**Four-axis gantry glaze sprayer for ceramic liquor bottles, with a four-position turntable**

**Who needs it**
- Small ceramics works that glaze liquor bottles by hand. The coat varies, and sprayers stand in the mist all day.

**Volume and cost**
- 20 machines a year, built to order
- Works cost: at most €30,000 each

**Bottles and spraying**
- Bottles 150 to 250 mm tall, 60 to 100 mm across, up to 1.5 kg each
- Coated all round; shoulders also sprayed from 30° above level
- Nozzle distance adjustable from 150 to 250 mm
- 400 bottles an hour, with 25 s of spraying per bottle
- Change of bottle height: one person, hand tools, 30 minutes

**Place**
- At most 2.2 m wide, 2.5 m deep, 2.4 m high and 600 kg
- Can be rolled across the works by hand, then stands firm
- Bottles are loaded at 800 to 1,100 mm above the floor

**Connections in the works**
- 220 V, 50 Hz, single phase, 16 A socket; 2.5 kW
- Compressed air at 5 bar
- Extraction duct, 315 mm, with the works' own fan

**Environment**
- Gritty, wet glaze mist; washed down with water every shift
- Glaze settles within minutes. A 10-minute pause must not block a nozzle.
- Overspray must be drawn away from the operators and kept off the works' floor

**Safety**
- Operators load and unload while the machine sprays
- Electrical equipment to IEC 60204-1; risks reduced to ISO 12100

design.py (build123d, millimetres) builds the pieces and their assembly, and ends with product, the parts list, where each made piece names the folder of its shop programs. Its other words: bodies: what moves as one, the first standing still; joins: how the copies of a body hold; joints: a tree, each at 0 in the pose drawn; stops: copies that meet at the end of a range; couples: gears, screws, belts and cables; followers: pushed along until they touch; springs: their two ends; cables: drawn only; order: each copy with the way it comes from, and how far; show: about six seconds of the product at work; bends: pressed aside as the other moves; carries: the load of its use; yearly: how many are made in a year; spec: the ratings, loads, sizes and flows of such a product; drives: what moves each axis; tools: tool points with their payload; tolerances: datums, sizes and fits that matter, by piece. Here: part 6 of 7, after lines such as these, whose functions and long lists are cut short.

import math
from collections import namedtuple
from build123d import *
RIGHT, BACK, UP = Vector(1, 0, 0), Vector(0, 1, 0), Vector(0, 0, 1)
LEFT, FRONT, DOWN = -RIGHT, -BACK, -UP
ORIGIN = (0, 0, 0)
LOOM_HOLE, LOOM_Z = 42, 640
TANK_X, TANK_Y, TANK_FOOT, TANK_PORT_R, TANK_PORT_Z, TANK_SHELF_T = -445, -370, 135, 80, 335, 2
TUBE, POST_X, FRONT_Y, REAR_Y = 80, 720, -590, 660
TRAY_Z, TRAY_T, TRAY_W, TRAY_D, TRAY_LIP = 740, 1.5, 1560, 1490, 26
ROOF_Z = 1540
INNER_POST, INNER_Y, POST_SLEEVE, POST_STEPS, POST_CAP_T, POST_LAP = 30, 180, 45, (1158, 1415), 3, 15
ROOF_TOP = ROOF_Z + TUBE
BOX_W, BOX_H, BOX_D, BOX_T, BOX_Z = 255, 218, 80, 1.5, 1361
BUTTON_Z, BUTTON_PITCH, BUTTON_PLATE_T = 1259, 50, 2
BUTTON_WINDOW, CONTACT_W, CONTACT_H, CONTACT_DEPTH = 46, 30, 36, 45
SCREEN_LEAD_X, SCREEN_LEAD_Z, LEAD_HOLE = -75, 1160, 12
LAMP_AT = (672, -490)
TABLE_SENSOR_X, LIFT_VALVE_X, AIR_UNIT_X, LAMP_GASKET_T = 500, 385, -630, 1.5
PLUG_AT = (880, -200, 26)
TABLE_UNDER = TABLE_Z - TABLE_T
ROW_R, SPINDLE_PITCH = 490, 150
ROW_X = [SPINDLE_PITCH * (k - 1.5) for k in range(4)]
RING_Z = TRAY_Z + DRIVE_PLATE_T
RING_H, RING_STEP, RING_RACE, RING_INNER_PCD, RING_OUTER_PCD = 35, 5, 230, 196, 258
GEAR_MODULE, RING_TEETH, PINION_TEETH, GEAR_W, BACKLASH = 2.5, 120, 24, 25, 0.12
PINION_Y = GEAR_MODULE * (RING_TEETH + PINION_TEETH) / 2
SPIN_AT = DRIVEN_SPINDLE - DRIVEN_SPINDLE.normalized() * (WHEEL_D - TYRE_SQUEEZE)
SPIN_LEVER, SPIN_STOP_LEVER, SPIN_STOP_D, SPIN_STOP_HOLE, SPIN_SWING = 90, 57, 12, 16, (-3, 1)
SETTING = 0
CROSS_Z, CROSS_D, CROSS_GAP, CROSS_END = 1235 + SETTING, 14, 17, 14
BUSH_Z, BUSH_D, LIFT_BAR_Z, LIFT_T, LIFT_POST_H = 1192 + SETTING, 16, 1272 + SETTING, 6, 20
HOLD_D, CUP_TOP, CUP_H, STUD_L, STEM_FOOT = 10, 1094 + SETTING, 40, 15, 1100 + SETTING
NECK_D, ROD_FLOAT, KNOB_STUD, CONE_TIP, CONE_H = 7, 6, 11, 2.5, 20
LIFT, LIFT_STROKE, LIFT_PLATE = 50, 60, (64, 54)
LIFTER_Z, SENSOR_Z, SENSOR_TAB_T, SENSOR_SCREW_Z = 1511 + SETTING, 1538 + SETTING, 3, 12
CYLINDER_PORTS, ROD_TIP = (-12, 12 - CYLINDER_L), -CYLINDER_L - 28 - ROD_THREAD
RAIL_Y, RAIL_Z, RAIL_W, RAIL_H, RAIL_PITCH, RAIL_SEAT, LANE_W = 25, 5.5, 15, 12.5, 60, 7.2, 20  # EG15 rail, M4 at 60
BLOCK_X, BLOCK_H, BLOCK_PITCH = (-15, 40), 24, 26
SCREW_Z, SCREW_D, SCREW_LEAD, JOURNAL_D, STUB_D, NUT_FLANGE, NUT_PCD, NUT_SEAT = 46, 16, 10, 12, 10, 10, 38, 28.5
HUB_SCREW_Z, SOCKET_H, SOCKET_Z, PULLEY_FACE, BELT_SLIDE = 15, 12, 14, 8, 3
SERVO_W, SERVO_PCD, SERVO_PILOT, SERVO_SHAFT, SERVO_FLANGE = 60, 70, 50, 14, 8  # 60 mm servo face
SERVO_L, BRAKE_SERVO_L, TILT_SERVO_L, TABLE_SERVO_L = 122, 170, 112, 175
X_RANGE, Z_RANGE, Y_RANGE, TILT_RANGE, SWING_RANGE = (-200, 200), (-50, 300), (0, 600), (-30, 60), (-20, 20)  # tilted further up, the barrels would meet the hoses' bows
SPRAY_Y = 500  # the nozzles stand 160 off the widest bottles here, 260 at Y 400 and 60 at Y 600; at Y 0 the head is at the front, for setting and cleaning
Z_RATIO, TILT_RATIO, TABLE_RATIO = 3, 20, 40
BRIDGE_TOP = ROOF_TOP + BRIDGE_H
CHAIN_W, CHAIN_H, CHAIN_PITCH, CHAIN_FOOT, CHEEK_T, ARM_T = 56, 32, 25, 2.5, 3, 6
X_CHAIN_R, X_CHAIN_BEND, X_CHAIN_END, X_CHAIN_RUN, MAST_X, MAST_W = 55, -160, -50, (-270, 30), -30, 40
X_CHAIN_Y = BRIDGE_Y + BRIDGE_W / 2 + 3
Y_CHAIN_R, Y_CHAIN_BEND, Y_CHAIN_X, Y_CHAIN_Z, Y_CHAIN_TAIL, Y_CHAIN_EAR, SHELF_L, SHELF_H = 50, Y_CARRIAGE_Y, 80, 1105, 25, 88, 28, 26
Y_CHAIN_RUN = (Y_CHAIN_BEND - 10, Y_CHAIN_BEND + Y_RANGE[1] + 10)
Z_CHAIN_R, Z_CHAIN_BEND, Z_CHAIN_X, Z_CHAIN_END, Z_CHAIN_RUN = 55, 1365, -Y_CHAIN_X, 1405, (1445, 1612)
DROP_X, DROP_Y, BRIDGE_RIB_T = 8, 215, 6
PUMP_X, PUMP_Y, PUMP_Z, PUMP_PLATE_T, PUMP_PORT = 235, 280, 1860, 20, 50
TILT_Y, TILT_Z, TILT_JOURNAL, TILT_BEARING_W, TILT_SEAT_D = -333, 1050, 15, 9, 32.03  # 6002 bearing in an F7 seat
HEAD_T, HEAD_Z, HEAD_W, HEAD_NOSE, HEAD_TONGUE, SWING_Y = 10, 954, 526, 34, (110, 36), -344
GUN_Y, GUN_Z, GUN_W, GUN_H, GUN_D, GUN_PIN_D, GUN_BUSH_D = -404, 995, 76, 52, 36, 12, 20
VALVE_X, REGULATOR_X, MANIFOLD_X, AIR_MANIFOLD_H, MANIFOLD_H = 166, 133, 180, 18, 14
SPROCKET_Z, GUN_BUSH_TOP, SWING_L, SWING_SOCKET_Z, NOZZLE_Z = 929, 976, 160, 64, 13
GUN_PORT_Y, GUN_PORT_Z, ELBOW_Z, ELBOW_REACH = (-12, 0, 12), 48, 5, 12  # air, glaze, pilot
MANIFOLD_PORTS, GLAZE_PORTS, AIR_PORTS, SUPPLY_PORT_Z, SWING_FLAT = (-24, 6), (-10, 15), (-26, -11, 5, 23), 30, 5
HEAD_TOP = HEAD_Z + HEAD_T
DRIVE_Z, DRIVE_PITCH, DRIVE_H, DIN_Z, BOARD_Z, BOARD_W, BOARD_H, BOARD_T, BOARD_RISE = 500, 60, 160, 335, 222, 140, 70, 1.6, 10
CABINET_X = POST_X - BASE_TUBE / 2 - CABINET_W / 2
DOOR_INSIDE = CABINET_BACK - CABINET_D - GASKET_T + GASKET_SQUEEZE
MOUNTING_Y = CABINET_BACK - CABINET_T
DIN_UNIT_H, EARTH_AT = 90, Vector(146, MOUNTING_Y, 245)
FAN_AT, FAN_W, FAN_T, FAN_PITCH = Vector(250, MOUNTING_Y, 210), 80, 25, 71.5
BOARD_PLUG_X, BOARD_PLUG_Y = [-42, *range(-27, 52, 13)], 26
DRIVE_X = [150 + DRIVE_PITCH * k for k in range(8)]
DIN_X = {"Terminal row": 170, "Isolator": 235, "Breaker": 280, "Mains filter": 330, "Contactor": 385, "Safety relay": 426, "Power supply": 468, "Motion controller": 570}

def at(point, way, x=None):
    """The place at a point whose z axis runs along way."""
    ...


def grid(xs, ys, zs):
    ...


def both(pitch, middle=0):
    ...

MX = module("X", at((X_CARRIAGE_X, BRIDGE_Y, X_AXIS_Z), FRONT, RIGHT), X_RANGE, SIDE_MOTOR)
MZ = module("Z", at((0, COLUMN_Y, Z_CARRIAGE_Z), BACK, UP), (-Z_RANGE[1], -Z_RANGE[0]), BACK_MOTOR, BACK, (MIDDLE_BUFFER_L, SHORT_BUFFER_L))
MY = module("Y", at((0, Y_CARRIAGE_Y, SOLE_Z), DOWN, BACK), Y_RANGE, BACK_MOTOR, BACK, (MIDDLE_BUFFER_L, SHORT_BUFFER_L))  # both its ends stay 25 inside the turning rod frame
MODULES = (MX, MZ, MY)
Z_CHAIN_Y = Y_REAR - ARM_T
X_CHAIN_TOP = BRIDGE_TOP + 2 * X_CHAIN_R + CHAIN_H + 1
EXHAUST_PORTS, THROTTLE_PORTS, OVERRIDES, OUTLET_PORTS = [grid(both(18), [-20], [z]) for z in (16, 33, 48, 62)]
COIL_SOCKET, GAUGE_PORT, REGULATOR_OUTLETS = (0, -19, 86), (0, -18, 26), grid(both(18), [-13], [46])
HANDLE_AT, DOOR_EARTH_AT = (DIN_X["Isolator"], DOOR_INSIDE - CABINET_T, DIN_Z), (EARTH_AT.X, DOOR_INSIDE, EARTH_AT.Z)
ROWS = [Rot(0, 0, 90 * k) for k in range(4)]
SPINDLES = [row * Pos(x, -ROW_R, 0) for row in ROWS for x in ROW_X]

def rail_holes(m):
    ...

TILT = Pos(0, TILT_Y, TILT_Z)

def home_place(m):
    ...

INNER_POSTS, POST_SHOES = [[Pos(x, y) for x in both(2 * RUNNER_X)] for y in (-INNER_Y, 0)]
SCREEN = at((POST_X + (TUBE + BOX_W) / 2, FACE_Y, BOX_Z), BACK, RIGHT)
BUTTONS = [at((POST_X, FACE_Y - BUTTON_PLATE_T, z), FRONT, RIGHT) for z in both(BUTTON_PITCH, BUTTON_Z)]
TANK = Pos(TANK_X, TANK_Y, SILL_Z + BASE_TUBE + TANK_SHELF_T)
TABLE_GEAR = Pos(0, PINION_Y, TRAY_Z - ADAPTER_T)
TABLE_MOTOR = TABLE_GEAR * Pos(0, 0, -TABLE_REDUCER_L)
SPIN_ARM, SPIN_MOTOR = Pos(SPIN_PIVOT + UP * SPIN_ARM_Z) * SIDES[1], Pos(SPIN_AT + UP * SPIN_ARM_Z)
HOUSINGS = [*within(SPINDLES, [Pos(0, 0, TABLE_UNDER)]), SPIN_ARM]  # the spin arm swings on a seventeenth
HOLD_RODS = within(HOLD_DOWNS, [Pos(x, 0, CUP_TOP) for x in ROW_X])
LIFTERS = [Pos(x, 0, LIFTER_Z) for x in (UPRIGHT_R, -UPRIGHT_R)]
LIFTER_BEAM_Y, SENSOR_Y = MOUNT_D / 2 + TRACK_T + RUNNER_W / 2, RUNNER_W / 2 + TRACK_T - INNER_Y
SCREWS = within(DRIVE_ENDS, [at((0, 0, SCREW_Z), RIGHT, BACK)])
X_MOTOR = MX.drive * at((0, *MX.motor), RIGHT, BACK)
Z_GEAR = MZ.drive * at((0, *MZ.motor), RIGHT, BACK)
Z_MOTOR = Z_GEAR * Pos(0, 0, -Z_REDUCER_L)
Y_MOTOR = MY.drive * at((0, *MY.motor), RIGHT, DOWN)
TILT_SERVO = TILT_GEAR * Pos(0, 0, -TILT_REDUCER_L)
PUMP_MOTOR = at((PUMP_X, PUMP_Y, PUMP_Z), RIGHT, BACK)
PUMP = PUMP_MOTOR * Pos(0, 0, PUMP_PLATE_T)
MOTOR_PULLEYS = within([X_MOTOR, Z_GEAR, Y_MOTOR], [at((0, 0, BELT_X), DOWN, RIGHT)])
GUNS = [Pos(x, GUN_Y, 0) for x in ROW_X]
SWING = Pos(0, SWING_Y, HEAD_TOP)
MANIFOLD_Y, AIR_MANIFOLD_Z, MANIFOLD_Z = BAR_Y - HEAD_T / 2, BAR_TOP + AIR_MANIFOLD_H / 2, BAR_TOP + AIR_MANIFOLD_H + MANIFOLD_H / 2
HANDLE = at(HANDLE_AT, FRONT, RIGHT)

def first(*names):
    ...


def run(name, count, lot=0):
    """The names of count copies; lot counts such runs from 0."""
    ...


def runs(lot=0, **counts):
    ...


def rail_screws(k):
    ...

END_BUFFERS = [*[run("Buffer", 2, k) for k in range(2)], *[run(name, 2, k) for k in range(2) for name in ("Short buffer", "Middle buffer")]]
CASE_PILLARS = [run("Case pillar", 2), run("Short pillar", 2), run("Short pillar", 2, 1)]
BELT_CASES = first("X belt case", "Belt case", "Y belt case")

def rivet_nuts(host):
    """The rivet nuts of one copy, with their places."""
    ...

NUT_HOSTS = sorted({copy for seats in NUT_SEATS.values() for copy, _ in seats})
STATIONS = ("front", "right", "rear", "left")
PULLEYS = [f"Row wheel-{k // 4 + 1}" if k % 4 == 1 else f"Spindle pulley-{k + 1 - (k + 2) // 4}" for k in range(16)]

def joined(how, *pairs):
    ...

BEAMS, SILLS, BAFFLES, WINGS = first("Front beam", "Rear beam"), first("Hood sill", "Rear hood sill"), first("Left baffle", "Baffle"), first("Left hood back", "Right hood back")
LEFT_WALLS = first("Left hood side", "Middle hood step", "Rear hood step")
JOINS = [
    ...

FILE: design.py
    *joined("press", *[(shaft, run("Spindle bearing inner", 2, k)) for k, shaft in enumerate([*run("Spindle", 16), "Spin pivot-1"])],
            *[(f"Hold down rod-{k + 1}", run("Cone bearing inner", 1, k)) for k in range(16)], *[(f"Mouth cone-{k + 1}", run("Cone bearing outer", 1, k)) for k in range(16)],
            *[(f"Guide block-{k + 1}", run("Guide bush", 1, k)) for k in range(20)], ("Head plate-1", run("Gun bush", 4)), ("Tilt pin-1", first("Tilt bearing inner"))),
    # The spring pins and the k5 journals of the ball screws are drawn at their nominal size
    *joined("press", *[(f"{m.name} ball screw-1", run("Floating bearing inner", 1, k)) for k, m in enumerate(MODULES)],
            *[(f"Gun pin-{k + 1}", run("Sprocket pin", 1, k)) for k in range(4)]),
    *joined("press", ("Spin wheel-1", first("Spin tyre"))),  # the tyre is stretched into its groove
    *joined("crimp", *[(host, rivet_nuts(host)) for host in NUT_HOSTS]),  # upset behind the wall by the setting tool
    *joined("glue", ("Display-1", first("Touchscreen"))),  # as sold
    *joined("glue", *[(f"Spindle housing-{k + 1}", run("Spindle bearing outer", 2, k)) for k in range(len(HOUSINGS))], ("Tilt arm-1", first("Tilt bearing outer"))),  # medium-strength retaining compound
    *joined("glue", ("Door gasket-1", first("Cabinet door")), *[(f"{m.name} slot seal-1", first(f"{m.name} channel")) for m in MODULES]),  # by their adhesive backs
    *joined("rests", ("Exhaust filter-1", first("Plenum")), ("Glaze tank-1", first("Tank shelf"))),
    *joined("clamp", *[(unit, first("Top hat rail")) for unit in first(*DIN_X)], *[(f"{name} contacts-1", first(f"{name} button")) for name in ("Stop", "Start")]),  # by their own spring clips
    *joined("press", ("Blanking plug-1", first("Air manifold"))),  # pushed into the port's collet
]


def way_of(place, local=UP):
    return (place * Pos(local)).position - place.position


def hinge(name, on, place, moves=None, **more):
    return {"name": name, "type": "hinge", "on": on, "moves": moves or name, "at": list(place.position), "axis": list(way_of(place)), **more}


def slide(name, on, moves, point, way, travel, **more):
    return {"name": name, "type": "slide", "on": on, "moves": moves, "at": list(point), "axis": list(way), "range": list(travel), **more}


PARKED = {"Y": SPRAY_Y, "right lifter": -LIFT_STROKE, "left lifter": -LIFT_STROKE}
HOLD_TRAVEL = BUSH_Z - CUP_TOP
# From Y 400 to 600, where it sprays, the head is behind the inner posts; it passes between them, to the front, with X at 0
JOINTS = [
    slide("X", "frame", "X saddle", MX.carriage.position, RIGHT, X_RANGE, after={"Y": SPRAY_Y}),
    slide("Z", "X saddle", "Z column", MZ.carriage.position, UP, Z_RANGE),
    slide("Y", "Z column", "Y carriage", MY.carriage.position, BACK, Y_RANGE),
    hinge("tilt", "Y carriage", TILT * at(ORIGIN, LEFT), "head", range=list(TILT_RANGE), after={"Y": SPRAY_Y}),
    hinge("swing", "head", SWING, "swing shaft", range=list(SWING_RANGE)),
    hinge("table", "frame", Pos(0, 0, RING_Z + RING_H / 2), "turntable", after=PARKED),
    hinge("spin arm", "frame", SPIN_ARM, range=list(SPIN_SWING)),
    hinge("spin", "spin arm", SPIN_MOTOR, "spin wheel"),  # runs clockwise from above: its drag draws the tyre in, and tightens the caps
    hinge("pump", "frame", PUMP_MOTOR, "pump rotor"),
    hinge("isolator", "frame", HANDLE, range=[0, 90], holds_by=first("Isolator shaft", "Isolator")),  # on as drawn; the switch's own cam holds both positions
    *[slide(f"{name} lifter", "frame", f"{name} lifter", place.position, UP, (-LIFT_STROKE, 0)) for name, place in zip(STATIONS[1::2], LIFTERS)],
    # A lift bar falls by its own weight onto the rod of the tallest bottle, or onto its bushes with no bottles in; each rod falls onto its own bottle
    *[slide(f"{name} hold-down", "turntable", f"{name} hold-down", (ROWS[k] * Pos(0, -ROW_R, CROSS_Z)).position, UP, (-LIFT * (k % 2), HOLD_TRAVEL - LIFT * (k % 2)), holds_by="load") for k, name in enumerate(STATIONS)],
    *[slide(f"rod {k + 1}", f"{STATIONS[k // 4]} hold-down", f"rod {k + 1}", place.position, UP, (0, ROD_FLOAT), holds_by="load") for k, place in enumerate(HOLD_RODS)],
    *[hinge(f"cone {k + 1}", f"rod {k + 1}", place) for k, place in enumerate(HOLD_RODS)],
    *[hinge(f"gun {k + 1}", "head", place * Pos(0, 0, HEAD_TOP)) for k, place in enumerate(GUNS)],
    *[hinge(f"{m.name} screw", on, place) for m, on, place in zip(MODULES, ("frame", "Z column", "Z column"), SCREWS)],
    hinge("X rotor", "frame", X_MOTOR), hinge("Z output", "Z column", Z_GEAR), hinge("Z rotor", "Z column", Z_MOTOR), hinge("Y rotor", "Z column", Y_MOTOR),
    hinge("tilt rotor", "head", TILT_SERVO), hinge("pinion", "frame", TABLE_GEAR), hinge("table rotor", "frame", TABLE_MOTOR),
    *[hinge(f"spindle {k + 1}", "turntable", place * Pos(0, 0, TABLE_UNDER)) for k, place in enumerate(SPINDLES)],
]


def belted(follows, drive, wheel, driver, belt):
    return {"follows": follows, "drive": drive, "between": [wheel, driver], "belt": belt}


def geared(follows, drive, ratio, between, **more):
    return {"follows": follows, "drive": drive, "ratio": ratio, "between": between, **more}

COUPLES = [
    *[geared(f"{m.name} screw", m.name, hand * 360 / SCREW_LEAD, [f"{m.name} ball screw-1", f"Ball nut-{k + 1}"], unit=True) for k, (m, hand) in enumerate(zip(MODULES, (-1, 1, -1)))],
    belted("X rotor", "X screw", "Motor pulley-1", "Driven pulley-1", "X belt-1"),
    belted("Z output", "Z screw", "Motor pulley-2", "Driven pulley-2", "Short belt-1"),
    belted("Y rotor", "Y screw", "Motor pulley-3", "Driven pulley-3", "Short belt-2"),
    geared("Z rotor", "Z output", Z_RATIO, first("Z sun", "Z planet carrier"), unit=True),
    geared("tilt rotor", "tilt", TILT_RATIO, first("Tilt sun", "Tilt planet carrier"), unit=True),
    geared("pinion", "table", -RING_TEETH / PINION_TEETH, first("Pinion", "Slewing gear ring")),
    geared("table rotor", "pinion", TABLE_RATIO, first("Table sun", "Table planet carrier"), unit=True),
    belted("gun 2", "swing", "Sprocket-2", "Swing sprocket-1", "Inner chain-1"), belted("gun 3", "swing", "Sprocket-3", "Swing sprocket-1", "Inner chain-2"),
    belted("gun 1", "gun 2", "Sprocket-1", "Sprocket-2", "Outer chain-1"), belted("gun 4", "gun 3", "Sprocket-4", "Sprocket-3", "Outer chain-2"),
    # The tyre drives whichever row stands at the rear; only the row drawn there is listed
    {"follows": "spindle 10", "drive": "spin", "between": ["Row wheel-3", "Spin tyre-1"], "friction": True},
    *[belted(f"spindle {4 * row + k + 1}", f"spindle {4 * row + lead + 1}", PULLEYS[4 * row + k], PULLEYS[4 * row + lead], f"Round belt-{3 * row + belt + 1}")
      for row in range(4) for belt, (k, lead) in enumerate(((0, 1), (2, 1), (3, 2)))],
]


def drive(joint, by, rated, peak, speed, brake=False):
    return {"joint": joint, "by": by, "rated": rated, "peak": peak, "speed": speed, "brake": brake}


DRIVES = [
    drive("X", runs(0, Servo_stator=1, Servo_rotor=1), 680, 2000, 400),
    drive("Z", first("Z stator", "Z rotor"), 1900, 4000, 165, True),
    drive("Y", runs(1, Servo_stator=1, Servo_rotor=1), 680, 2000, 400),
    drive("tilt", first("Tilt stator", "Tilt rotor"), 11, 20, 115, True),
    drive("swing", first("Swing motor", "Swing motor shaft"), 5, 10, 180),
    drive("table", first("Table stator", "Table rotor"), 100, 300, 72, True),  # 200:1 in all; its drive limits the torque to spare the reducer
    drive("spin", first("Spin motor", "Spin motor shaft"), 6.5, 9, 840),
    drive("pump", runs(2, Servo_stator=1, Servo_rotor=1), 1.27, 3.8, 1800),
    *[drive(f"{name} lifter", runs(k, Lifter_cylinder=1, Lifter_piston=1), 190, 205, 100) for k, name in enumerate(STATIONS[1::2])],
]


# ---------------------------------------------------------------- order of assembly

def put(names, way=None, travel=40):
    names = [names] if isinstance(names, str) else list(names)
    return {"put": names} if way is None else {"put": names, "from": [round(v, 6) for v in way], "travel": travel}


def steer(names, *moves):
    return {**put(names), "path": [list(move) for move in moves]}


def wound(*names):
    return {"put": list(names), "in_place": "wound"}


def group(name, *steps):
    return {"group": name, "steps": list(steps)}


def bearing(name, number, way):
    return put([f"{name} bearing inner-{number}", f"{name} bearing outer-{number}"], way, 70)


def set_nuts(host):
    ways = {name: -way_of(place) for name, place in rivet_nuts(host).items()}
    lots = [([name for name in ways if ways[name].dot(way) > 0.9], way) for way in (FRONT, BACK, LEFT, RIGHT, UP, DOWN)]
    return [put(names, way, 200 if way == FRONT else 100) for names, way in lots if names]


def geared_servo(name, number, place, screws):
    return [put(first(f"{name} reducer", f"{name} planet carrier", f"{name} sun")), put(first(f"{name} stator", f"{name} rotor"), -way_of(place)), put(screws, -way_of(place), 200),
            put(f"Sun set screw-{number}", way_of(place, LEFT), 50)]


def module_steps(k):
    m, out = MODULES[k], way_of(SCREWS[k])
    across, up, name = way_of(m.carriage, BACK), way_of(m.carriage), m.name
    middle = (m.idle.inverse() * m.carriage).position.X
    hidden = [s for s, (x, _, _) in zip(rail_screws(k), grid(rail_holes(m), both(2 * RAIL_Y), [0])) if BLOCK_X[0] - 25 < x - middle < BLOCK_X[1] + 25]
    motor = geared_servo("Z", 1, Z_MOTOR, run("Motor screw", 4, 1)) if m is MZ else [put(runs(k // 2, Servo_stator=1, Servo_rotor=1))]
    return [
        group(f"{name} screw set", put(f"Carriage-{k + 1}"), put([f"{name} ball screw-1", f"Ball nut-{k + 1}"], -out, 420), put(run("Flange screw", 4, k), -out)),
        group(f"{name} motor", *motor, put(f"Motor pulley-{k + 1}", out), put(f"Motor set screw-{k + 1}", way_of(MOTOR_PULLEYS[k], LEFT))),
        group(f"{name} module", put(f"{name} channel-1"),
              *[put([f"{name} rail-{n + 1}", *run("Rail block", 2, 2 * k + n)], up, 80) for n in range(2)], put([s for s in rail_screws(k) if s not in hidden], up, 80),
              {**put(hidden, up, 80), "aside": {slider: list(out * -130) for slider in run("Rail block", 4, k)}},
              put(f"@{name} screw set", up, 80), put(run("Carriage screw", 8, k), up, 70),
              *[step for n, way in ((2 * k + 1, out), (2 * k + 2, -out)) for step in (group(f"end {n}", put(f"End block-{n}"), put(END_BUFFERS[n - 1], -way)), put(f"@end {n}", way, 80))],
              put(run("End block screw", 4, 2 * k), -across), put(run("End block screw", 4, 2 * k + 1), across),
              put(f"Bearing shim-{k + 1}", out, 70), bearing("Thrust", k + 1, out),
              bearing("Floating", k + 1, -out), put(f"Bearing wave spring-{k + 1}", -out), put(f"Bearing nut-{k + 1}", out, 50), put(f"Parallel key-{k + 1}", across, 60),
              put(f"{name} motor plate-1", out, 60), put(run("Plate screw", 4, k), out),
              steer(f"@{name} motor", out * -40, (across if m is MX else -up) * 100),
              put(run("Reducer screw", 4), out) if m is MZ else put(run("Motor screw", 4, k), -out, 140),
              wound("X belt-1" if m is MX else f"Short belt-{k}"), *[put(copy, out) for copy in runs(k, Driven_pulley=1, Pulley_washer=1, Pulley_screw=1)],
              put(CASE_PILLARS[k], out), put(BELT_CASES[k], out, 50), put(run("Case screw", 2, k), out),
              put(f"{name} slot seal-1", up), steer(f"{name} cover-1", out * -m.length), put(run("Cover screw", 4, k), up), put(f"Home switch-{k + 1}", way_of(home_place(m)))),
    ]


def rod_side(k):
    along = way_of(ROWS[k], RIGHT)
    guides = run("Guide block", 5, k)
    return group(f"{STATIONS[k]} rods", put(guides[4]), put(run("Cross rod", 2, k), along, 470), *[put(guides[n], along * (1 if n > 1 else -1), 400) for n in (1, 0, 2, 3)],
                 put(run("Guide set screw", 10, k)[::2], UP), put(run("Guide set screw", 10, k)[1::2], DOWN), put(run("Guide bush", 5, k), UP, 70), put(run("Bush circlip", 5, k), DOWN))


def hold_down_steps(k):
    away, rods = way_of(ROWS[k], FRONT) * 400, range(4 * k + 1, 4 * k + 5)
    return [*[group(f"top centre {n}", put(f"Hold down rod-{n}"), bearing("Cone", n, DOWN), put(f"Mouth cone-{n}", DOWN)) for n in rods],
            *[steer(f"@top centre {n}", DOWN * (99 + LIFT * (k % 2)), away) for n in rods], steer(f"Lift stem-{k + 1}", DOWN * 147, away),
            *[steer(parts, UP * 25, away) for parts in (runs(k, Lift_bar=1), runs(k, Red_knob=4, Lift_post=1), runs(k, Lift_plate=1), runs(k, Lift_plate_screw=1))]]


def housed(k, shaft, way):
    """Both bearings are pressed onto the shaft by their inner rings, with the housing and the spacer between them."""
    near, far = (2 * k + 1, 2 * k + 2) if way is DOWN else (2 * k + 2, 2 * k + 1)
    return group(f"bearing unit {k + 1}", put(shaft), bearing("Spindle", near, way), put(f"Bearing spacer-{k + 1}", way, 70), put(f"Spindle housing-{k + 1}", way, 70), bearing("Spindle", far, way))


OUT = FRONT * 1100
ORDER = [
    put("Leg-1"), put(run("Front rail", 2), FRONT, 60), put("Loom leg-1", RIGHT), put(run("Side rail", 4), BACK), put(["Leg-2", "Leg-3"], BACK), put(run("Rear rail", 2), BACK, 60),
    put("Bearer-1", DOWN, 60), put(run("Drive bearer", 2), UP, 60), put("Hood sill-1", BACK), put(run("Sill link", 2), BACK), put("Rear hood sill-1", BACK),
    put(run("Castor pad", 6), DOWN), steer("Tank shelf-1", UP * 20, LEFT * 620), put("Cabinet-1", FRONT, 200), put("Tray-1", UP), put(first("Splash collar", "Hatch collar", "Tray collar"), UP), put("Tray collar-2", DOWN),
    put([*run("Post", 3), "Control post-1"], UP), put(BEAMS, UP, 90), put(runs(Side_beam=2, Runner=2), UP, 90),
    put([*first("Cross beam", "Sensor beam", "Bay beam"), *run("Lifter beam", 2)], UP, 90), put("Bridge-1", UP), put(run("Bridge rib", 2), BACK, 60), put("Screen box-1", RIGHT),
    put("Hood foot-1", DOWN), put(first("Left hood tie", "Right hood tie"), UP), put(run("Hood post", 2), FRONT), put("Hood lintel-1", FRONT), put("Inlet backing-1", FRONT),
    put(first("Left hood floor", "Right hood floor"), DOWN), put("Hood pan-1", DOWN), put("Tray collar-3", DOWN),
    *[put(wall, LEFT, 80) for wall in reversed(LEFT_WALLS)], put("Hood side-1", RIGHT), *[put(half, BACK, 120) for half in BAFFLES], put(WINGS, BACK), put("Hood back-1", BACK),
    put("Hood roof-1", UP, 220), put(run("Hood rafter", 3), UP), put("Plenum-1", BACK), put("Duct collar-1", BACK),
    put(run("Levelling castor", 6), DOWN), put("Exhaust filter-1", UP, 640),
    *[step for host in NUT_HOSTS if host not in first("Screen lid", "Chain shelf", "Chain bracket") for step in set_nuts(host)],

    steer("Drive plate-1", UP * 70, OUT), steer(run("Drive plate screw", 4), UP * 80, OUT),
    steer(first("Slewing inner ring", "Slewing gear ring"), UP * 70, OUT), steer(run("Ring screw", 8), UP * 70, OUT), put("Grease nipple-1", DOWN),
    group("index drive", *geared_servo("Table", 3, TABLE_MOTOR, run("Table motor screw", 4)), put("Reducer adapter-1", UP, 60), put(run("Table reducer screw", 4), UP, 70), put("Pinion-1", UP, 50), put("Hub set screw-1", LEFT, 90)),
    put("@index drive", DOWN, 110), steer(run("Adapter washer", 4), DOWN * 100, OUT), steer(run("Adapter screw", 4), DOWN * 100, OUT),
    housed(16, "Spin pivot-1", UP),
    group("spin drive", put("Spin arm-1"), put("@bearing unit 17", DOWN), put(run("Housing screw", 2, 16), DOWN, 60), put(first("Spin motor", "Spin motor shaft"), DOWN, 100), put(run("Spin motor screw", 4), DOWN, 220),
          put("Spring anchor-1", DOWN), put("Spin plate-1", FRONT, 160), put("Pivot screw-1", DOWN), put(["Spin stop-1", "Spring anchor-2"], UP, 100), put("Spin plate screw-5", DOWN), put("Spin spring-1", LEFT, 100)),
    steer("@spin drive", DOWN * 100, LEFT * 300, OUT), steer(run("Spin plate screw", 4), DOWN * 40, LEFT * 300, OUT), put("Spin wheel-1", UP, 120), put("Hub set screw-2", LEFT), wound("Spin tyre-1"),
    steer("Hatch lid-1", DOWN * 100, RIGHT * 520, OUT), steer(run("Hatch screw", 6), DOWN * 100, RIGHT * 520, OUT),

    *[housed(k, f"Spindle-{k + 1}", DOWN) for k in range(16)],
    *[rod_side(k) for k in range(4)],
    group("rear frame", put("@rear rods"), put("Corner block-2", RIGHT), put("Corner block-3", LEFT)),
    group("rod frame", put("@front rods"), put("Corner block-1", RIGHT), put("Corner block-4", LEFT), put("@right rods", BACK), put("@left rods", BACK), put("@rear frame", BACK),
          *[put(run("Rod set screw", 2, 2 * k + n), way_of(row, side)) for k, row in enumerate(ROWS) for n, side in enumerate((FRONT, RIGHT))]),
    group("table", put("Table top-1"), put(run("Spindle upstand", 16), UP), put("Table hub-1", DOWN), put(run("Table rib", 8), DOWN, 50), *[put(skirt, DOWN, 70) for skirt in run("Table skirt", 4)],
          *[put(f"@bearing unit {k + 1}", DOWN, 170) for k in range(16)], put(run("Housing screw", 32), DOWN, 70), put(run("Slinger", 16), UP, 110),
          put(run("Bottle cap", 16), UP), put(PULLEYS, DOWN), *[put(run(screw, 4, k), inward, 20) for screw in ("Spindle set screw", "Slinger set screw") for k, inward in enumerate((BACK, LEFT, FRONT, RIGHT))], wound(*run("Round belt", 12)),
          put(run("Upright foot", 4), UP), put(run("Upright", 4), UP), put(run("Upright screw", 4), DOWN, 90), put(run("Height collar", 4), UP, 240),
          *[put(f"Collar set screw-{k + 1}", way_of(row, LEFT)) for k, row in enumerate(ROWS)], put("@rod frame", UP, 210), *[put(f"Clamp lever-{k + 1}", way_of(row, RIGHT)) for k, row in enumerate(ROWS)],
          *[step for k in (1, 2, 3) for step in hold_down_steps(k)]),
    steer("@table", UP * 80, FRONT * 1350), put(run("Table screw", 8), UP, 70),
    group("deck", put("Deck-1"), put("Centre column-1", DOWN), put("Centre flange-1", DOWN)), steer("@deck", UP * 200, OUT), put(run("Centre screw", 4), DOWN),
    *[step for k, place in enumerate(POST_SHOES) for step in (
        group(f"posts {k + 1}", put(f"Post shoe-{2 * k + 1}"), put(runs(k, Post_base=1, Slim_post=1), UP),
              *[put(copy, UP) for copy in (f"Post cap-{2 * k + 1}", f"Inner post-{k + 1}", f"Post cap-{2 * k + 2}", f"Post sleeve-{k + 1}", f"Post shoe-{2 * k + 2}")]),
        steer(f"@posts {k + 1}", BACK * 120 - place.position, UP * 900))],
    steer(run("Deck screw", 6), UP * 110, RIGHT * 60, OUT), steer(run("Runner screw", 6), DOWN * 40, RIGHT * 60, OUT),

    *module_steps(0), put("@X module", FRONT, 120), put("End plate-1", LEFT), put(run("Plate screw", 4, 3), LEFT), steer(run("Bridge screw", 6), BACK * 70, UP * 170, OUT),
    group("pump", put("Pump bracket-1"), put(runs(2, Servo_stator=1, Servo_rotor=1), LEFT), put(run("Motor screw", 4, 4), LEFT, 140), put(first("Glaze pump", "Pump rotor"), RIGHT), put(run("Pump screw", 4), RIGHT, 80)),
    steer("@pump", UP * 11, BACK * 150, LEFT * 200, DOWN * 390, FRONT * 1400), steer(run("Bracket screw with thread lock", 2), DOWN * 20, BACK * 60, LEFT * 250, UP * 60, OUT),
    steer(first("X carrier run", "X carrier loop"), UP * 1, LEFT * 330, OUT), steer(run("Chain screw", 2), UP * 40, OUT),
    put("Saddle-1", FRONT), put(run("Ear screw", 4), FRONT), steer("Chain outrigger-1", DOWN * 130, OUT), put(run("Outrigger screw", 2), FRONT),
    steer("Chain arm-1", OUT), put(run("Chain arm screw", 2), UP), steer(run("Chain screw", 2, 1), UP * 40, OUT),
    *module_steps(1), group("column", put("@Z module"), put("Column plate-1", BACK), put(run("Ear screw", 4, 1), BACK)),
    steer("@column", FRONT * 3, UP * 700), put(run("Column screw", 4), FRONT, 200), put("Sole plate-1", DOWN), put(run("Plate screw", 4, 4), DOWN),
    *module_steps(2),
    group("tilt drive", *geared_servo("Tilt", 2, TILT_SERVO, run("Motor screw", 4, 3)), put("Tilt plate-1", RIGHT), put(run("Tilt plate screw", 4), RIGHT), put("Left gun bar-1", FRONT), put(run("Arm screw", 3), RIGHT)),
    group("trunnion", put("Tilt pin-1"), bearing("Tilt", 1, RIGHT), put("Tilt arm-1", RIGHT), put("Gun bar-1", RIGHT), put(run("Arm screw", 3, 1), LEFT)),
    group("beam", put("@Y module"), put("Ram-1", FRONT), put(run("Ram screw", 4), FRONT), put(run("Tilt fork", 2), DOWN), put(run("Ear screw", 4, 2), DOWN, 120),
          put("Chain shelf-1", DOWN), *[steer(nut, UP * 20, RIGHT * 60) for nut in rivet_nuts("Chain shelf-1")], put(run("Shelf screw with thread lock", 2), RIGHT, 80),
          put("@tilt drive", LEFT), put("@trunnion", RIGHT), put(run("Fork set screw", 2), DOWN)),
    steer("@beam", DOWN * 20, FRONT * 225, DOWN * 77, OUT), put(run("Sole screw", 8), UP, 190),
    steer("Knee plate-1", UP * 120, OUT), put(run("Knee screw", 2), UP, 80), put(run("Knee screw", 2, 1), FRONT),
    steer("Chain stanchion-1", LEFT * 40, UP * 100, OUT), steer(run("Stanchion screw", 2), FRONT * 20, LEFT * 60, UP * 150, OUT),
    steer(first("Z carrier run", "Z carrier loop"), LEFT * 70, DOWN * 90, FRONT * 620, UP * 700), steer(run("Chain screw", 2, 3), BACK * 50, LEFT * 80, DOWN * 200, OUT), put(run("Chain screw", 2, 4), FRONT, 50),
    group("head", put("Head plate-1"), put(run("Gun bush", 4), UP), put(run("Gun pin", 4), UP, 60), put(run("Gun lock nut", 4), UP), put(run("Spray gun", 4), UP), put(run("Gun elbow", 12), UP),
          put(first("Swing motor", "Swing motor shaft"), UP, 130), put(runs(Gun_valve=2, Air_regulator=2), UP, 100), put(run("Underside screw", 12), DOWN), steer(run("Straight fitting", 4), UP * 6, FRONT * 40),
          put(runs(Needle_screw=4, Silencer=4, Throttle=4, Elbow_fitting=4, Coil_plug=2, Pressure_gauge=2), FRONT),
          put([*run("Sprocket", 4), "Swing sprocket-1"], DOWN), put([*run("Sprocket pin", 4), "Sprocket set screw-1"], FRONT), wound(*runs(Inner_chain=2, Outer_chain=2)),
          put(run("Chain tensioner", 4), DOWN), put(run("Tensioner screw", 4), DOWN)),
    steer("@head", FRONT * 3, UP * 10, FRONT * 400), steer(run("Head plate screw", 6), BACK * 40, DOWN * 70, OUT), put(run("Gun barrel", 4), BACK, 350), put(run("Nozzle", 4), BACK, 200),
    put(run("Air manifold", 2), UP), put(run("Manifold", 2), UP), put(run("Manifold screw", 4), UP), put("Blanking plug-1", BACK),

    put("Hanger arm-1", RIGHT, 60), put("Chain hanger-1", RIGHT, 70), put(run("Hanger screw", 4), FRONT),
    steer(first("Y carrier run", "Y carrier loop"), UP * 20, RIGHT * 70, UP * 170, OUT), steer(run("Chain tail screw", 2), UP * 60, RIGHT * 60, OUT),
    group("chain bracket", put("Chain bracket-1"), *set_nuts("Chain bracket-1")), steer("@chain bracket", RIGHT * 70, UP * 170, OUT),
    put(run("Chain screw", 2, 5), RIGHT, 80), put(run("Chain screw", 2, 2), FRONT), steer(run("Chain tail screw", 2, 1), DOWN * 60, RIGHT * 60, OUT),

    *hold_down_steps(0),
    put(run("Height track", 3), UP, 130), put(run("Track screw", 4), FRONT), put(run("Track screw", 2, 2), BACK), put(run("Slot nut", 6), UP, 170),
    *[step for k in range(2) for step in (
        group(f"lifter {k + 1}", put(runs(k, Lifter_cylinder=1, Lifter_piston=1)), put(f"Lifter hook-{k + 1}", DOWN), put(f"Hook lock nut-{k + 1}", DOWN), put(f"Cylinder mount-{k + 1}", UP), put(f"Cylinder nut-{k + 1}", UP)),
        steer(f"@lifter {k + 1}", FRONT * 56, UP * 320), put(run("Mount screw", 2, k), FRONT, 70))],
    put(first("Table sensor", "Lifter valve"), DOWN, 20), put(run("Sensor screw", 2), BACK), put(run("Valve screw", 2), DOWN),

    steer(run("Tank screw", 4), UP * 40, OUT), steer("Glaze tank-1", UP * 40, OUT), put(run("Mains gland", 4), BACK), put("Grommet-1", RIGHT),
    put("Screen grommet-1", DOWN), steer("Loom grommet-1", LEFT * 20, FRONT * 100), put("Roof grommet-1", UP), *[put(copy, UP) for copy in first("Suction grommet", "Return grommet", "Stirrer grommet")], put(run("Gland nut", 4), FRONT, 200),
    *[put(copy, FRONT, 200) for copy in first("Earth lock washer", "Earth lug", "Earth screw")], put("Earth nut-1", BACK),
    put(run("Vent filter", 2), BACK), put("Cabinet fan-1", FRONT, 200), put(runs(Fan_screw=4, Vent_screw=4, Door_pillar=4), FRONT, 210),
    group("switchgear", put("Top hat rail-1"), *[put(first(name, "Isolator shaft") if name == "Isolator" else first(name), RIGHT, 580) for name in DIN_X]), put("@switchgear", FRONT, 200),
    put([*run("Servo drive", 7), "Spin inverter-1"], FRONT, 200), put(run("Cabinet screw", 18), FRONT, 200),
    put(run("Board pillar", 4), FRONT, 200), put("Valve board-1", FRONT, 200), put(run("Board screw", 4), FRONT, 200),
    put(first("Touchscreen", "Display"), FRONT, 50), put(run("Screen screw", 4), BACK, 90), group("lid", put("Screen lid-1"), *set_nuts("Screen lid-1")), put("@lid", BACK),
    put(run("Lid screw", 2), UP), put(run("Lid screw", 2, 1), DOWN),
    group("buttons", put("Button plate-1"), put(first("Stop button", "Start button"), FRONT), put(run("Panel nut", 2), BACK), put(first("Stop contacts", "Start contacts"), BACK)),
    put("@buttons", FRONT, 50), put(run("Button plate screw", 4), FRONT),
    *[steer(copy, UP * 50, LEFT * 60, OUT) for copy in first("Lamp gasket", "Signal lamp")], steer("Panel nut-3", DOWN * 20, BACK * 150, DOWN * 100, RIGHT * 500),
    put("Air inlet-1", FRONT), steer("Panel nut-4", BACK * 40, DOWN * 200, OUT), put("Air service unit-1", UP), put(run("Air unit screw", 2), UP, 60), put("Mains plug-1", RIGHT, 300),
    group("cabinet door", put("Cabinet door-1"), put("Door gasket-1", BACK), put(first("Isolator handle", "Isolator knob"), FRONT), put("Panel nut-5", BACK),
          *[put(copy, BACK) for copy in runs(1, Earth_lock_washer=1, Earth_lug=1, Earth_screw=1)], put("Earth nut-2", FRONT)),
    put("@cabinet door", FRONT), put("Door-1", FRONT), put(runs(Thumb_screw=4, Door_screw=4), FRONT), put("Side panel-1", RIGHT), put(run("Panel screw", 6), RIGHT), put("Side panel-2", LEFT), put(run("Panel screw", 6, 1), LEFT),
]


# ---------------------------------------------------------------- cables and hoses

MOTOR_LEAD, LIGHT_LEAD, MAINS_CORE, SIGNAL_LEAD, HOSE, SUCTION_HOSE, AIR_MAIN, AIR_LINK, AIR_TUBE, BEND = 10, 8, 3.6, 4, 8, 12, 12, 10, 6, 3.6
BLACK, GREY, RED, AIR_BLUE, WHITE = "black rubber", "#c8cacc plastic", "#e8452c plastic", "#2f7fe0 plastic", "#e6e2d4 plastic"
LIVE, NEUTRAL, EARTH_GREEN = "#6b4226 plastic", "#5a9bd8 plastic", "#7fb030 plastic"
LOOM_TOP, Z_LANE_Y, Y_LANE_Z = ROOF_TOP + 40, Z_CHAIN_Y - CHAIN_H / 2, Y_CHAIN_Z + CHAIN_H / 2
POWER, FLUID = -6, 5  # the carriers' two layers: motor cables, and hoses with signal leads; the shelves between them are left off


def laid(body, d, *corners):
    """Points and directions along straight runs, with the corners rounded."""
    corners = [Vector(c) for c in corners]
    ways = [(b - a).normalized() for a, b in zip(corners, corners[1:])]
    stations = [(corners[0], ways[0])]
    for corner, before, after in zip(corners[1:], ways, ways[1:]):
        setback = BEND * d * math.tan(math.radians(before.get_angle(after)) / 2)
        stations += [(corner - before * setback, before), (corner + after * setback, after)]
    return [[body, list(point), list(way)] for point, way in [*stations, (corners[-1], ways[-1])]]


def cable(d, finish, *stretches):
    return {"d": d, "finish": finish, "through": [station for stretch in stretches for station in stretch]}


def fixed(d, finish, *corners, on="frame"):
    return cable(d, finish, laid(on, d, *corners))


def socket(place, length, width=SERVO_W):
    """The last corner and the end of a servo's cable."""
    return [(place * Pos(width / 2 + SOCKET_H + off, 0, SOCKET_Z - length)).position for off in (40, 0)]


def home_socket(m):
    return [(home_place(m) * Pos(0, 0, off)).position for off in (42, 22)]


def drive_top(k):
    return (DRIVE_X[k], MOUNTING_Y - 60, DRIVE_Z + DRIVE_H / 2)


def terminal(name, side, shift=0):
    return Vector(DIN_X[name] + shift, MOUNTING_Y - 22, DIN_Z + side * DIN_UNIT_H / 2)


def up_the_post(start, a, b, top):
    """From a terminal in the cabinet, through the front right leg and up the post; a and b give the lane."""
    (x, y, _), z = start, LOOM_Z - 2 - a
    return [start, (x, y, z), (x, FRONT_Y + b, z), (POST_X + a, FRONT_Y + b, z), (POST_X + a, FRONT_Y + b, top)]


def over_the_roof(start, a, b, y):
    """On up the post, behind the buttons' contacts, and back along the roof."""
    aside = [(POST_X + a, FRONT_Y + b + back, BUTTON_Z + rise) for back, rise in ((21, -120), (21, 120), (0, 200))]
    return [*up_the_post(start, a, b, BUTTON_Z - 200), *aside, (POST_X + a, FRONT_Y + b, LOOM_TOP - b), (POST_X + a, y + a, LOOM_TOP - b)]


def u_bend(body, centre, ahead, across, radius):
    turns = [math.radians(45 * k) for k in range(5)]
    return [[body, list(Vector(centre) + (ahead * math.sin(t) - across * math.cos(t)) * radius), list(ahead * math.cos(t) + across * math.sin(t))] for t in turns]


def to_the_column(d, approach, side, layer):
    """Through the X carrier, down behind the bridge, and through the Z carrier; side and layer give the lane."""
    x, y, low, high = DROP_X - side, X_CHAIN_Y + side, BRIDGE_TOP + CHAIN_H / 2 + layer, X_CHAIN_TOP - CHAIN_H / 2 - layer
    down = [*grid([x], [DROP_Y + layer], (high, high - 60)), (Z_CHAIN_X - side, DROP_Y + layer, high - 140), *grid([Z_CHAIN_X - side], [Z_LANE_Y - 2 * Z_CHAIN_R + layer], (Z_CHAIN_RUN[1] + 30, Z_CHAIN_RUN[1]))]
    return [*laid("frame", d, *approach, (165, approach[-1][1], low), (90, y, low), (X_CHAIN_RUN[1] + 15, y, low)),
            *u_bend("X saddle", (X_CHAIN_BEND, y, high + layer - X_CHAIN_R), LEFT, UP, X_CHAIN_R - layer),
            *laid("X saddle", d, (X_CHAIN_END, y, high), (x, y, high), *down),
            *u_bend("Z column", (Z_CHAIN_X - side, Z_LANE_Y - Z_CHAIN_R, Z_CHAIN_BEND), DOWN, BACK, Z_CHAIN_R - layer)]


def from_the_cabinet(d, start, a, b, side, layer):
    return to_the_column(d, [*over_the_roof(start, a, b, 180), (230, 180 + a, LOOM_TOP - b)], side, layer)


def on_the_column(d, side, layer, x, y, *corners):
    """Up out of the Z carrier, over to x and y, and down through the corners."""
    top = Z_CHAIN_END + 66 + side
    return laid("Z column", d, *grid([Z_CHAIN_X - side], [Z_LANE_Y - layer], (Z_CHAIN_END, top)), (x, y, top), *corners)


def along_the_beam(d, side, layer, z, y, *corners):
    """Over the Y beam, down to z, forward to y, and on through the corners."""
    x, lane = Y_CHAIN_X + side, Z_LANE_Y - layer
    return on_the_column(d, side, layer, x, lane, (x, lane, z), (x, y, z), *corners)


def to_the_head(d, side, layer, *corners, loop=(), slack=0):
    """Through the Y carrier, out to the right in a slack bow, and onto the head close to the tilt axis."""
    x, middle, end, z = Y_CHAIN_X + side, Y_LANE_Z + Y_CHAIN_R, Y_CHAIN_BEND + Y_CHAIN_TAIL, Y_LANE_Z - layer
    radius = max(BEND * d, 20)
    bow = [((x, end, z), BACK), *(loop or [((x + radius, end + radius + slack, z), RIGHT)])]
    return [*along_the_beam(d, side, layer, middle + Y_CHAIN_R + layer, Y_CHAIN_RUN[1]), *u_bend("Y carriage", (x, Y_CHAIN_BEND, middle), FRONT, DOWN, Y_CHAIN_R + layer),
            *[["Y carriage", list(point), list(way)] for point, way in bow], *laid("head", d, *corners)]


def behind(x, back, up):
    """A point on the head, from the tilt axis."""
    return (x, TILT_Y + back, TILT_Z + up)


def across_the_head(d, finish, *corners):
    """From the right half of the head to the left, behind the swing motor and over the barrels."""
    return fixed(d, finish, *corners, *[(-x, y, z) for x, y, z in reversed(corners)], on="head")


def coil_lead(side):
    """Over the manifolds, and down into a gun valve's plug."""
    x, y, z = side * VALVE_X, GUN_Y + COIL_SOCKET[1] - 8, MANIFOLD_Z + 14
    return [(x, TILT_Y + 36, z), (x, y, z), (x, y, HEAD_TOP + COIL_SOCKET[2] + ELBOW_REACH)]


def slack_loop(near, far):
    """The corners of a loop over the roof, which gives with the bottle height setting."""
    return [(*spot, ROOF_TOP + 70 + SETTING / 2) for spot in (near, far)]


def jumper(a, b, out, d=SIGNAL_LEAD, finish=BLACK):
    return fixed(d, finish, a, Vector(a) + out, Vector(b) + out, b)


def mains_link(a, b, out, apart, cores=(LIVE, NEUTRAL)):
    """Single cores of 2.5 mm2, side by side."""
    return [jumper(Vector(a) + apart * k, Vector(b) + apart * k, out, MAINS_CORE, finish) for k, finish in enumerate(cores)]


def head_hose(side, finish, *corners, d=AIR_TUBE):
    return fixed(d, finish, *[(side * x, y, z) for x, y, z in corners], on="head")


def gun_hose(side, gun, finish, port, turn, *corners, d=AIR_TUBE):
    """Through the corners, and from x = turn level into the gun's elbow."""
    mouth = ROW_X[gun] + math.copysign(ELBOW_REACH, turn - ROW_X[gun])
    hose = head_hose(side, finish, *corners, *grid((turn, mouth), [GUN_Y + GUN_PORT_Y[port]], [GUN_Z + GUN_PORT_Z + ELBOW_Z]), d=d)
    hose["through"][-1][0] = f"gun {gun + 1 if side > 0 else 4 - gun}"
    return hose


def half_head(side):
    """Glaze goes from the upper manifold to two guns; air goes from the lower one through the regulator to their caps, and through the twin valve to their pistons."""
    near, far = [grid([MANIFOLD_X + x], (MANIFOLD_Y - 14, GUN_Y - 2), [MANIFOLD_Z]) for x in MANIFOLD_PORTS]
    inner, outer = [(REGULATOR_X + x, GUN_Y + y, HEAD_TOP + z + ELBOW_REACH) for x, y, z in REGULATOR_OUTLETS]
    over, pilots = HEAD_TOP + 104, [grid([VALVE_X + x], [GUN_Y + y - ELBOW_Z], (HEAD_TOP + z + ELBOW_REACH, HEAD_TOP + 113)) for x, y, z in OUTLET_PORTS]
    return [gun_hose(side, 2, WHITE, 1, 106, *near), gun_hose(side, 3, WHITE, 1, 189, *far),
            *[head_hose(side, AIR_BLUE, *grid([MANIFOLD_X + port], (MANIFOLD_Y + 14, TILT_Y + 40), [AIR_MANIFOLD_Z]), *grid([x], (TILT_Y + 40, GUN_Y + back), [HEAD_TOP + SUPPLY_PORT_Z]), d=d)
              for port, x, back, d in zip(AIR_PORTS, (REGULATOR_X, VALVE_X), (24, 26), (HOSE, AIR_TUBE))],
            gun_hose(side, 2, WHITE, 0, inner[0], inner), gun_hose(side, 3, WHITE, 0, 202, outer, (*outer[:2], over), (184, outer[1], over)),
            *[gun_hose(side, gun, BLACK, 2, turn, *rise, (x, GUN_Y + GUN_PORT_Y[2], rise[1][2]), d=SIGNAL_LEAD) for gun, turn, x, rise in zip((2, 3), (102, 198), (140, 180), pilots)]]


def controller_lead(k):
    return tuple(terminal("Motion controller", 1, 30 + 6 * k))


BOARD_FACE = MOUNTING_Y - BOARD_RISE - BOARD_T
BOARD_PLUGS = [Vector(CABINET_X + x, BOARD_FACE, BOARD_Z - BOARD_PLUG_Y) for x in BOARD_PLUG_X]
PUMP_IN, PUMP_OUT = [PUMP.position + Vector(44, PUMP_PORT, z) for z in both(PUMP_PORT)]
PORT_Z, REED_Z, JUNCTION_Y, JUNCTION_Z = [LIFTER_Z + port for port in CYLINDER_PORTS], LIFTER_Z - 95, SENSOR_Y + SENSOR_TAB_T + 30, SENSOR_Z - 20
SCREEN_LEAD = SCREEN.position.X + SCREEN_LEAD_X
PORT_Y, Z_SOCKET, Y_SOCKET, TILT_SOCKET = MANIFOLD_Y + 14, socket(Z_MOTOR, BRAKE_SERVO_L), socket(Y_MOTOR, SERVO_L), socket(TILT_SERVO, TILT_SERVO_L)
TILT_SLACK = 25  # the glaze return and the air main bow to the rear, and follow their ports as the head tilts
FEED_LOOP = [(behind(116, 82, 108), UP), (behind(146, 72, 160), RIGHT), (behind(180, 62, 106), DOWN)]


def board_lead(k, x):
    plug = BOARD_PLUGS[k]
    return [plug, plug + FRONT * 30, (x, plug.Y - 30, plug.Z)]


# Rails: 220 V 16 A from the plug (3 x 2.5 mm2) through terminals, isolator, C16 breaker and filter; the contactor passes it to the seven servo drives (5.5 A, 17 A peak) and the inverter (2.5 A).
#        All of it is wired in single cores of 2.5 mm2, as are the earths of the cabinet, its door and the drives.
#        24 V 5 A from the power supply to the controller (0.5 A), safety relay and contactor (0.4 A), screen (0.4 A), valve board (0.8 A, own fuse), fan (0.1 A) and three brakes (1.1 A).
# X, Z, Y, table and pump servos: one 10 mm hybrid cable each, for a moving radius of 60 (three phases and earth of 0.5 mm2 for 2.8 A, 0.75 mm2 to the table; brake pair; encoder pair),
# from its own drive, which also switches its brake. Tilt and swing servos, 200 W: the same in 8 mm, with cores of 0.34 mm2 for 1.6 A.
# Spin motor: one hybrid cable from the inverter. Three home switches, table sensor with both reed sensors, start button and screen: controller inputs, one lead each.
# Gun valves, both coils of the lifter valve and signal lamp: outputs of the valve board. Stop button: two channels to the safety relay, which drops the contactor, the drives' torque,
# the brakes and the valves: the guns shut, and the lifter valve closes all its ports, so that the lifters stand where they are.
# One lead from the safety relay, linked on from drive to drive, carries both torque-off channels and the brakes' 24 V; another takes its state and reset to the controller.
# Each other line is a whole cable with all its cores; the ties that hold them every 300 mm are left off
DRIVE_FACE, BUS_Z, TORQUE_OFF_Z = MOUNTING_Y - 138, DRIVE_Z - 62, DRIVE_Z + 50
CABLES = [
    fixed(MOTOR_LEAD, BLACK, PLUG_AT, (170, *PLUG_AT[1:]), (170, PLUG_AT[1], BOARD_Z), (170, MOUNTING_Y - 56, BOARD_Z), terminal("Terminal row", -1) + FRONT * 9),
    *[core for a, b, side in (("Terminal row", "Isolator", 1), ("Isolator", "Breaker", -1), ("Breaker", "Mains filter", 1), ("Mains filter", "Contactor", -1))
      for core in mains_link(terminal(a, side, 8), terminal(b, side, -8), UP * 20 * side, FRONT * 8)],
    *mains_link(terminal("Mains filter", -1, -8), terminal("Power supply", -1, -8), DOWN * 28, FRONT * 8),
    *[fixed(MAINS_CORE, finish, *grid([DRIVE_X[4] + x], (MOUNTING_Y - 90, DRIVE_FACE - 26), [DIN_Z]), *grid([DRIVE_X[4] + x], (DRIVE_FACE - 26, DRIVE_FACE), [BUS_Z + z])) for x, z, finish in ((-2, 0, LIVE), (2, 10, NEUTRAL))],
    fixed(MAINS_CORE, EARTH_GREEN, *grid([DRIVE_X[0] - 4], (MOUNTING_Y - 50, DRIVE_FACE - 26), [DIN_Z + 10]), *grid([DRIVE_X[0] - 4], (DRIVE_FACE - 26, DRIVE_FACE), [BUS_Z + 20])),
    *[core for a, b in zip(DRIVE_X, DRIVE_X[1:]) for core in mains_link((a + 6, DRIVE_FACE, BUS_Z), (b - 6, DRIVE_FACE, BUS_Z), FRONT * 20, UP * 10, (LIVE, NEUTRAL, EARTH_GREEN))],
    fixed(MAINS_CORE, EARTH_GREEN, terminal("Terminal row", -1, -24) + BACK * 12, EARTH_AT + Vector(0, -3.2, 17)),
    fixed(MAINS_CORE, EARTH_GREEN, *grid([EARTH_AT.X], (MOUNTING_Y - 50, DOOR_INSIDE + 3.2), [DIN_Z - 10]), Vector(DOOR_EARTH_AT) + Vector(0, 3.2, 17)),  # long enough to stand the door aside
    jumper(terminal("Power supply", -1, 8), terminal("Motion controller", -1, -8), DOWN * 20), jumper(terminal("Safety relay", 1, 4), terminal("Power supply", 1), UP * 18),
    jumper(terminal("Contactor", 1), terminal("Safety relay", 1, -4), UP * 18),
    fixed(SIGNAL_LEAD, GREY, (DRIVE_X[7], MOUNTING_Y - 85, DIN_Z), (DRIVE_X[7], MOUNTING_Y - 172, DIN_Z), (DRIVE_X[7], MOUNTING_Y - 172, DRIVE_Z - 10), (DRIVE_X[7], DRIVE_FACE, DRIVE_Z - 10)),
    *[jumper((a + 4, DRIVE_FACE, DRIVE_Z), (b - 4, DRIVE_FACE, DRIVE_Z), FRONT * 24) for a, b in zip(DRIVE_X, DRIVE_X[1:])],
    fixed(SIGNAL_LEAD, BLACK, *grid([DIN_X["Safety relay"]], (MOUNTING_Y - 115, DRIVE_FACE - 34), [DIN_Z]), *grid([DRIVE_X[5]], (DRIVE_FACE - 34, DRIVE_FACE), [TORQUE_OFF_Z - 10])),
    *[jumper((a + 4, DRIVE_FACE, TORQUE_OFF_Z), (b - 4, DRIVE_FACE, TORQUE_OFF_Z), FRONT * 24) for a, b in zip(DRIVE_X[1:], DRIVE_X[2:])],
    jumper(terminal("Safety relay", 1) + FRONT * 30, terminal("Motion controller", 1, -50) + FRONT * 30, UP * 18),
    fixed(SIGNAL_LEAD, BLACK, *board_lead(0, DIN_X["Safety relay"]), (DIN_X["Safety relay"], BOARD_FACE - 30, DIN_Z - DIN_UNIT_H / 2)),
    *[fixed(SIGNAL_LEAD, BLACK, *board_lead(k, CABINET_X + BOARD_W / 2)) for k in (2, 4, 6)],
    fixed(SIGNAL_LEAD, BLACK, terminal("Power supply", -1) + FRONT * 50, *[FAN_AT + Vector(x, y, 28) for x, y in ((DIN_X["Power supply"] - FAN_AT.X, -72), (60, -72), (60, -12), (FAN_W / 2, -12))]),
    fixed(SIGNAL_LEAD, GREY, (CABINET_X, BOARD_FACE, BOARD_Z + BOARD_PLUG_Y), (CABINET_X, BOARD_FACE - 40, BOARD_Z + BOARD_PLUG_Y), (530, BOARD_FACE - 40, BOARD_Z + BOARD_PLUG_Y), (530, BOARD_FACE - 40, DIN_Z - DIN_UNIT_H / 2)),

    cable(MOTOR_LEAD, BLACK, laid("frame", MOTOR_LEAD, drive_top(0), (*drive_top(0)[:2], LOOM_Z), (DRIVE_X[0], 230, LOOM_Z), (180, 300, 606), (180, 340, 606)),
          laid("spin arm", MOTOR_LEAD, (180, SPIN_AT.Y - 40, 606), (180, SPIN_AT.Y, 606), (SPIN_AT.X + 66, SPIN_AT.Y, 606))),
    fixed(MOTOR_LEAD, BLACK, drive_top(1), (*drive_top(1)[:2], LOOM_Z), (DRIVE_X[1], PINION_Y, LOOM_Z), (DRIVE_X[1], PINION_Y, socket(TABLE_MOTOR, TABLE_SERVO_L, 80)[1].Z), socket(TABLE_MOTOR, TABLE_SERVO_L, 80)[1]),
    fixed(SIGNAL_LEAD, BLACK, *board_lead(7, LAMP_AT[0]), (LAMP_AT[0], BOARD_FACE - 30, LOOM_Z), (LAMP_AT[0], -390, LOOM_Z), (LAMP_AT[0], -390, 700), (*LAMP_AT, 700), (*LAMP_AT, TRAY_Z - 17)),
    fixed(SIGNAL_LEAD, BLACK, terminal("Safety relay", 1) + FRONT * 60, terminal("Safety relay", 1) + Vector(0, -60, 18), *up_the_post((650, MOUNTING_Y - 82, DIN_Z + 63), -13, -9, 1100),
          *grid([POST_X - 32], [FRONT_Y - 9], (1160, BUTTONS[1].position.Z)), (POST_X - CONTACT_W / 2, FRONT_Y - 9, BUTTONS[1].position.Z)),
    fixed(SIGNAL_LEAD, BLACK, *up_the_post(controller_lead(0), -13, -5, BUTTONS[0].position.Z - CONTACT_H / 2)),

    fixed(AIR_TUBE, BLACK, *up_the_post(controller_lead(1), 13.5, 0, SCREEN_LEAD_Z), (SCREEN_LEAD, FRONT_Y, SCREEN_LEAD_Z), (SCREEN_LEAD, FRONT_Y, BOX_Z - 95), (SCREEN_LEAD, FRONT_Y - 14, BOX_Z - 65.5)),

    fixed(MOTOR_LEAD, GREY, *over_the_roof(drive_top(2), -5, -10, -55), (390, -60, LOOM_TOP + 10), (310, 0, socket(X_MOTOR, SERVO_L)[0].Z), *socket(X_MOTOR, SERVO_L)),
    fixed(MOTOR_LEAD, GREY, *over_the_roof(drive_top(3), -5, 0, PUMP_Y + 145), *grid([socket(PUMP_MOTOR, SERVO_L)[0].X], [PUMP_Y + 140], (LOOM_TOP, PUMP_Z)), socket(PUMP_MOTOR, SERVO_L)[1]),
    fixed(SIGNAL_LEAD, BLACK, *over_the_roof(controller_lead(2), -13, 0, 170), (262, 157, LOOM_TOP), (262, 157, home_socket(MX)[0].Z), *home_socket(MX)),
    fixed(SIGNAL_LEAD, BLACK, *over_the_roof(controller_lead(3), -13, 4.5, -72), *slack_loop((600, -85), (TABLE_SENSOR_X + 8, -85)), *grid([TABLE_SENSOR_X + 8], (-85, JUNCTION_Y), [JUNCTION_Z])),
    fixed(SIGNAL_LEAD, BLACK, *board_lead(5, 664)[:2], *over_the_roof(board_lead(5, 664)[2], 12.5, -5, -290), *grid([LIFT_VALVE_X], [-277.5], (LOOM_TOP + 5, ROOF_Z - 20)), (LIFT_VALVE_X, -62 - INNER_Y, ROOF_Z - 20)),
    jumper(*grid([LIFT_VALVE_X], both(94, -INNER_Y), [ROOF_Z - 34]), DOWN * 16),

    cable(MOTOR_LEAD, BLACK, from_the_cabinet(MOTOR_LEAD, drive_top(4), -5, 10, 16, POWER), along_the_beam(MOTOR_LEAD, 16, POWER, 1298, -30, (Z_SOCKET[0].X, -30, Z_SOCKET[0].Z), *Z_SOCKET)),
    cable(MOTOR_LEAD, BLACK, from_the_cabinet(MOTOR_LEAD, drive_top(5), 5, -10, 5.5, POWER), on_the_column(MOTOR_LEAD, 5.5, POWER, Y_SOCKET[1].X, Y_SOCKET[1].Y, Y_SOCKET[1])),
    cable(LIGHT_LEAD, BLACK, from_the_cabinet(LIGHT_LEAD, drive_top(6), 5, 0, -12.5, POWER),
          to_the_head(LIGHT_LEAD, -12.5, POWER, behind(128, 60, 30), behind(128, 56, -23), behind(-85, 56, -23), behind(-175, 56, 76), TILT_SOCKET[1] + UP * 34, TILT_SOCKET[1])),
    cable(LIGHT_LEAD, BLACK, from_the_cabinet(LIGHT_LEAD, drive_top(7), 5, 10, -4, POWER),
          to_the_head(LIGHT_LEAD, -4, POWER, behind(134, 40, 30), *grid((128, 10), [SWING_Y + 38], [HEAD_TOP + SWING_SOCKET_Z]))),
    cable(SIGNAL_LEAD, BLACK, from_the_cabinet(SIGNAL_LEAD, controller_lead(4), -13, 9, 19, FLUID),
          along_the_beam(SIGNAL_LEAD, 19, FLUID, 1288, home_socket(MZ)[0].Y, *home_socket(MZ))),
    cable(SIGNAL_LEAD, BLACK, from_the_cabinet(SIGNAL_LEAD, controller_lead(5), 12.5, -9, -19, POWER),
          on_the_column(SIGNAL_LEAD, -19, POWER, home_socket(MY)[0].X, Z_CHAIN_Y, (home_socket(MY)[0].X, Z_CHAIN_Y, home_socket(MY)[0].Z), *home_socket(MY))),
    *[cable(SIGNAL_LEAD, BLACK, laid("frame", SIGNAL_LEAD, *board_lead(plug, x), (x, BOARD_FACE - 30, DIN_Z))[:-1], from_the_cabinet(SIGNAL_LEAD, (x, BOARD_FACE - 30, DIN_Z), 12.5, lane, side, FLUID),
            to_the_head(SIGNAL_LEAD, side, FLUID, *corners))
      for plug, x, lane, side, corners in ((1, 656, 6, 14.5, coil_lead(1)), (3, 660, 10, 10, [behind(118, 36, 30), behind(118, 36, -26), behind(-120, 36, -26), *coil_lead(-1)]))],

    # Glaze circulates, also while the guns are shut: pot, pump, all three carriers, a slack loop to the head, left and right manifold, and back the same way to the pot.
    # The valve on the return sets the pressure, and each gun's needle its flow. The circuit is flushed with water in the pot.
    fixed(SUCTION_HOSE, RED, TANK.position + Vector(TANK_PORT_R, 0, TANK_PORT_Z), *grid([TANK_X + TANK_PORT_R], (TANK_Y, 780), [620]), *grid([POST_X], [780], (620, 1700)), *grid((POST_X, PUMP_IN.X), [400], [1700]),
          (PUMP_IN.X, 400, PUMP_IN.Z), PUMP_IN),
    cable(HOSE, RED, to_the_column(HOSE, [PUMP_OUT, PUMP_OUT + BACK * 32, PUMP_OUT + Vector(70, 32, 0), *grid([PUMP_OUT.X + 70], [188], (PUMP_OUT.Z, 1698)), (230, 188, 1698)], 3.5, FLUID),
          to_the_head(HOSE, 3.5, FLUID, behind(156, 58, 40), behind(115, 57, -10), behind(-150, 57, -10), *grid([-MANIFOLD_X - GLAZE_PORTS[1]], (TILT_Y + 46, PORT_Y), [MANIFOLD_Z]), loop=FEED_LOOP)),
    across_the_head(HOSE, RED, *grid([MANIFOLD_X + GLAZE_PORTS[0]], (PORT_Y, TILT_Y + 48), [MANIFOLD_Z]), behind(130, 46, -9)),
    across_the_head(AIR_LINK, AIR_BLUE, *grid([MANIFOLD_X + AIR_PORTS[2]], (PORT_Y, TILT_Y + 50), [AIR_MANIFOLD_Z]), behind(140, 46, -19)),
    cable(HOSE, RED, to_the_column(HOSE, [TANK.position + Vector(0, TANK_PORT_R, TANK_PORT_Z), *grid([TANK_X], (TANK_Y + TANK_PORT_R, 795), [620]), *grid([POST_X + 15], [795], (620, 1700)),
                                          *grid((POST_X + 15, 230), [178], [1700])], -5, FLUID),
          to_the_head(HOSE, -5, FLUID, *grid([MANIFOLD_X + GLAZE_PORTS[1]], (TILT_Y + 10, PORT_Y), [MANIFOLD_Z]), slack=TILT_SLACK)),
    *half_head(-1), *half_head(1),
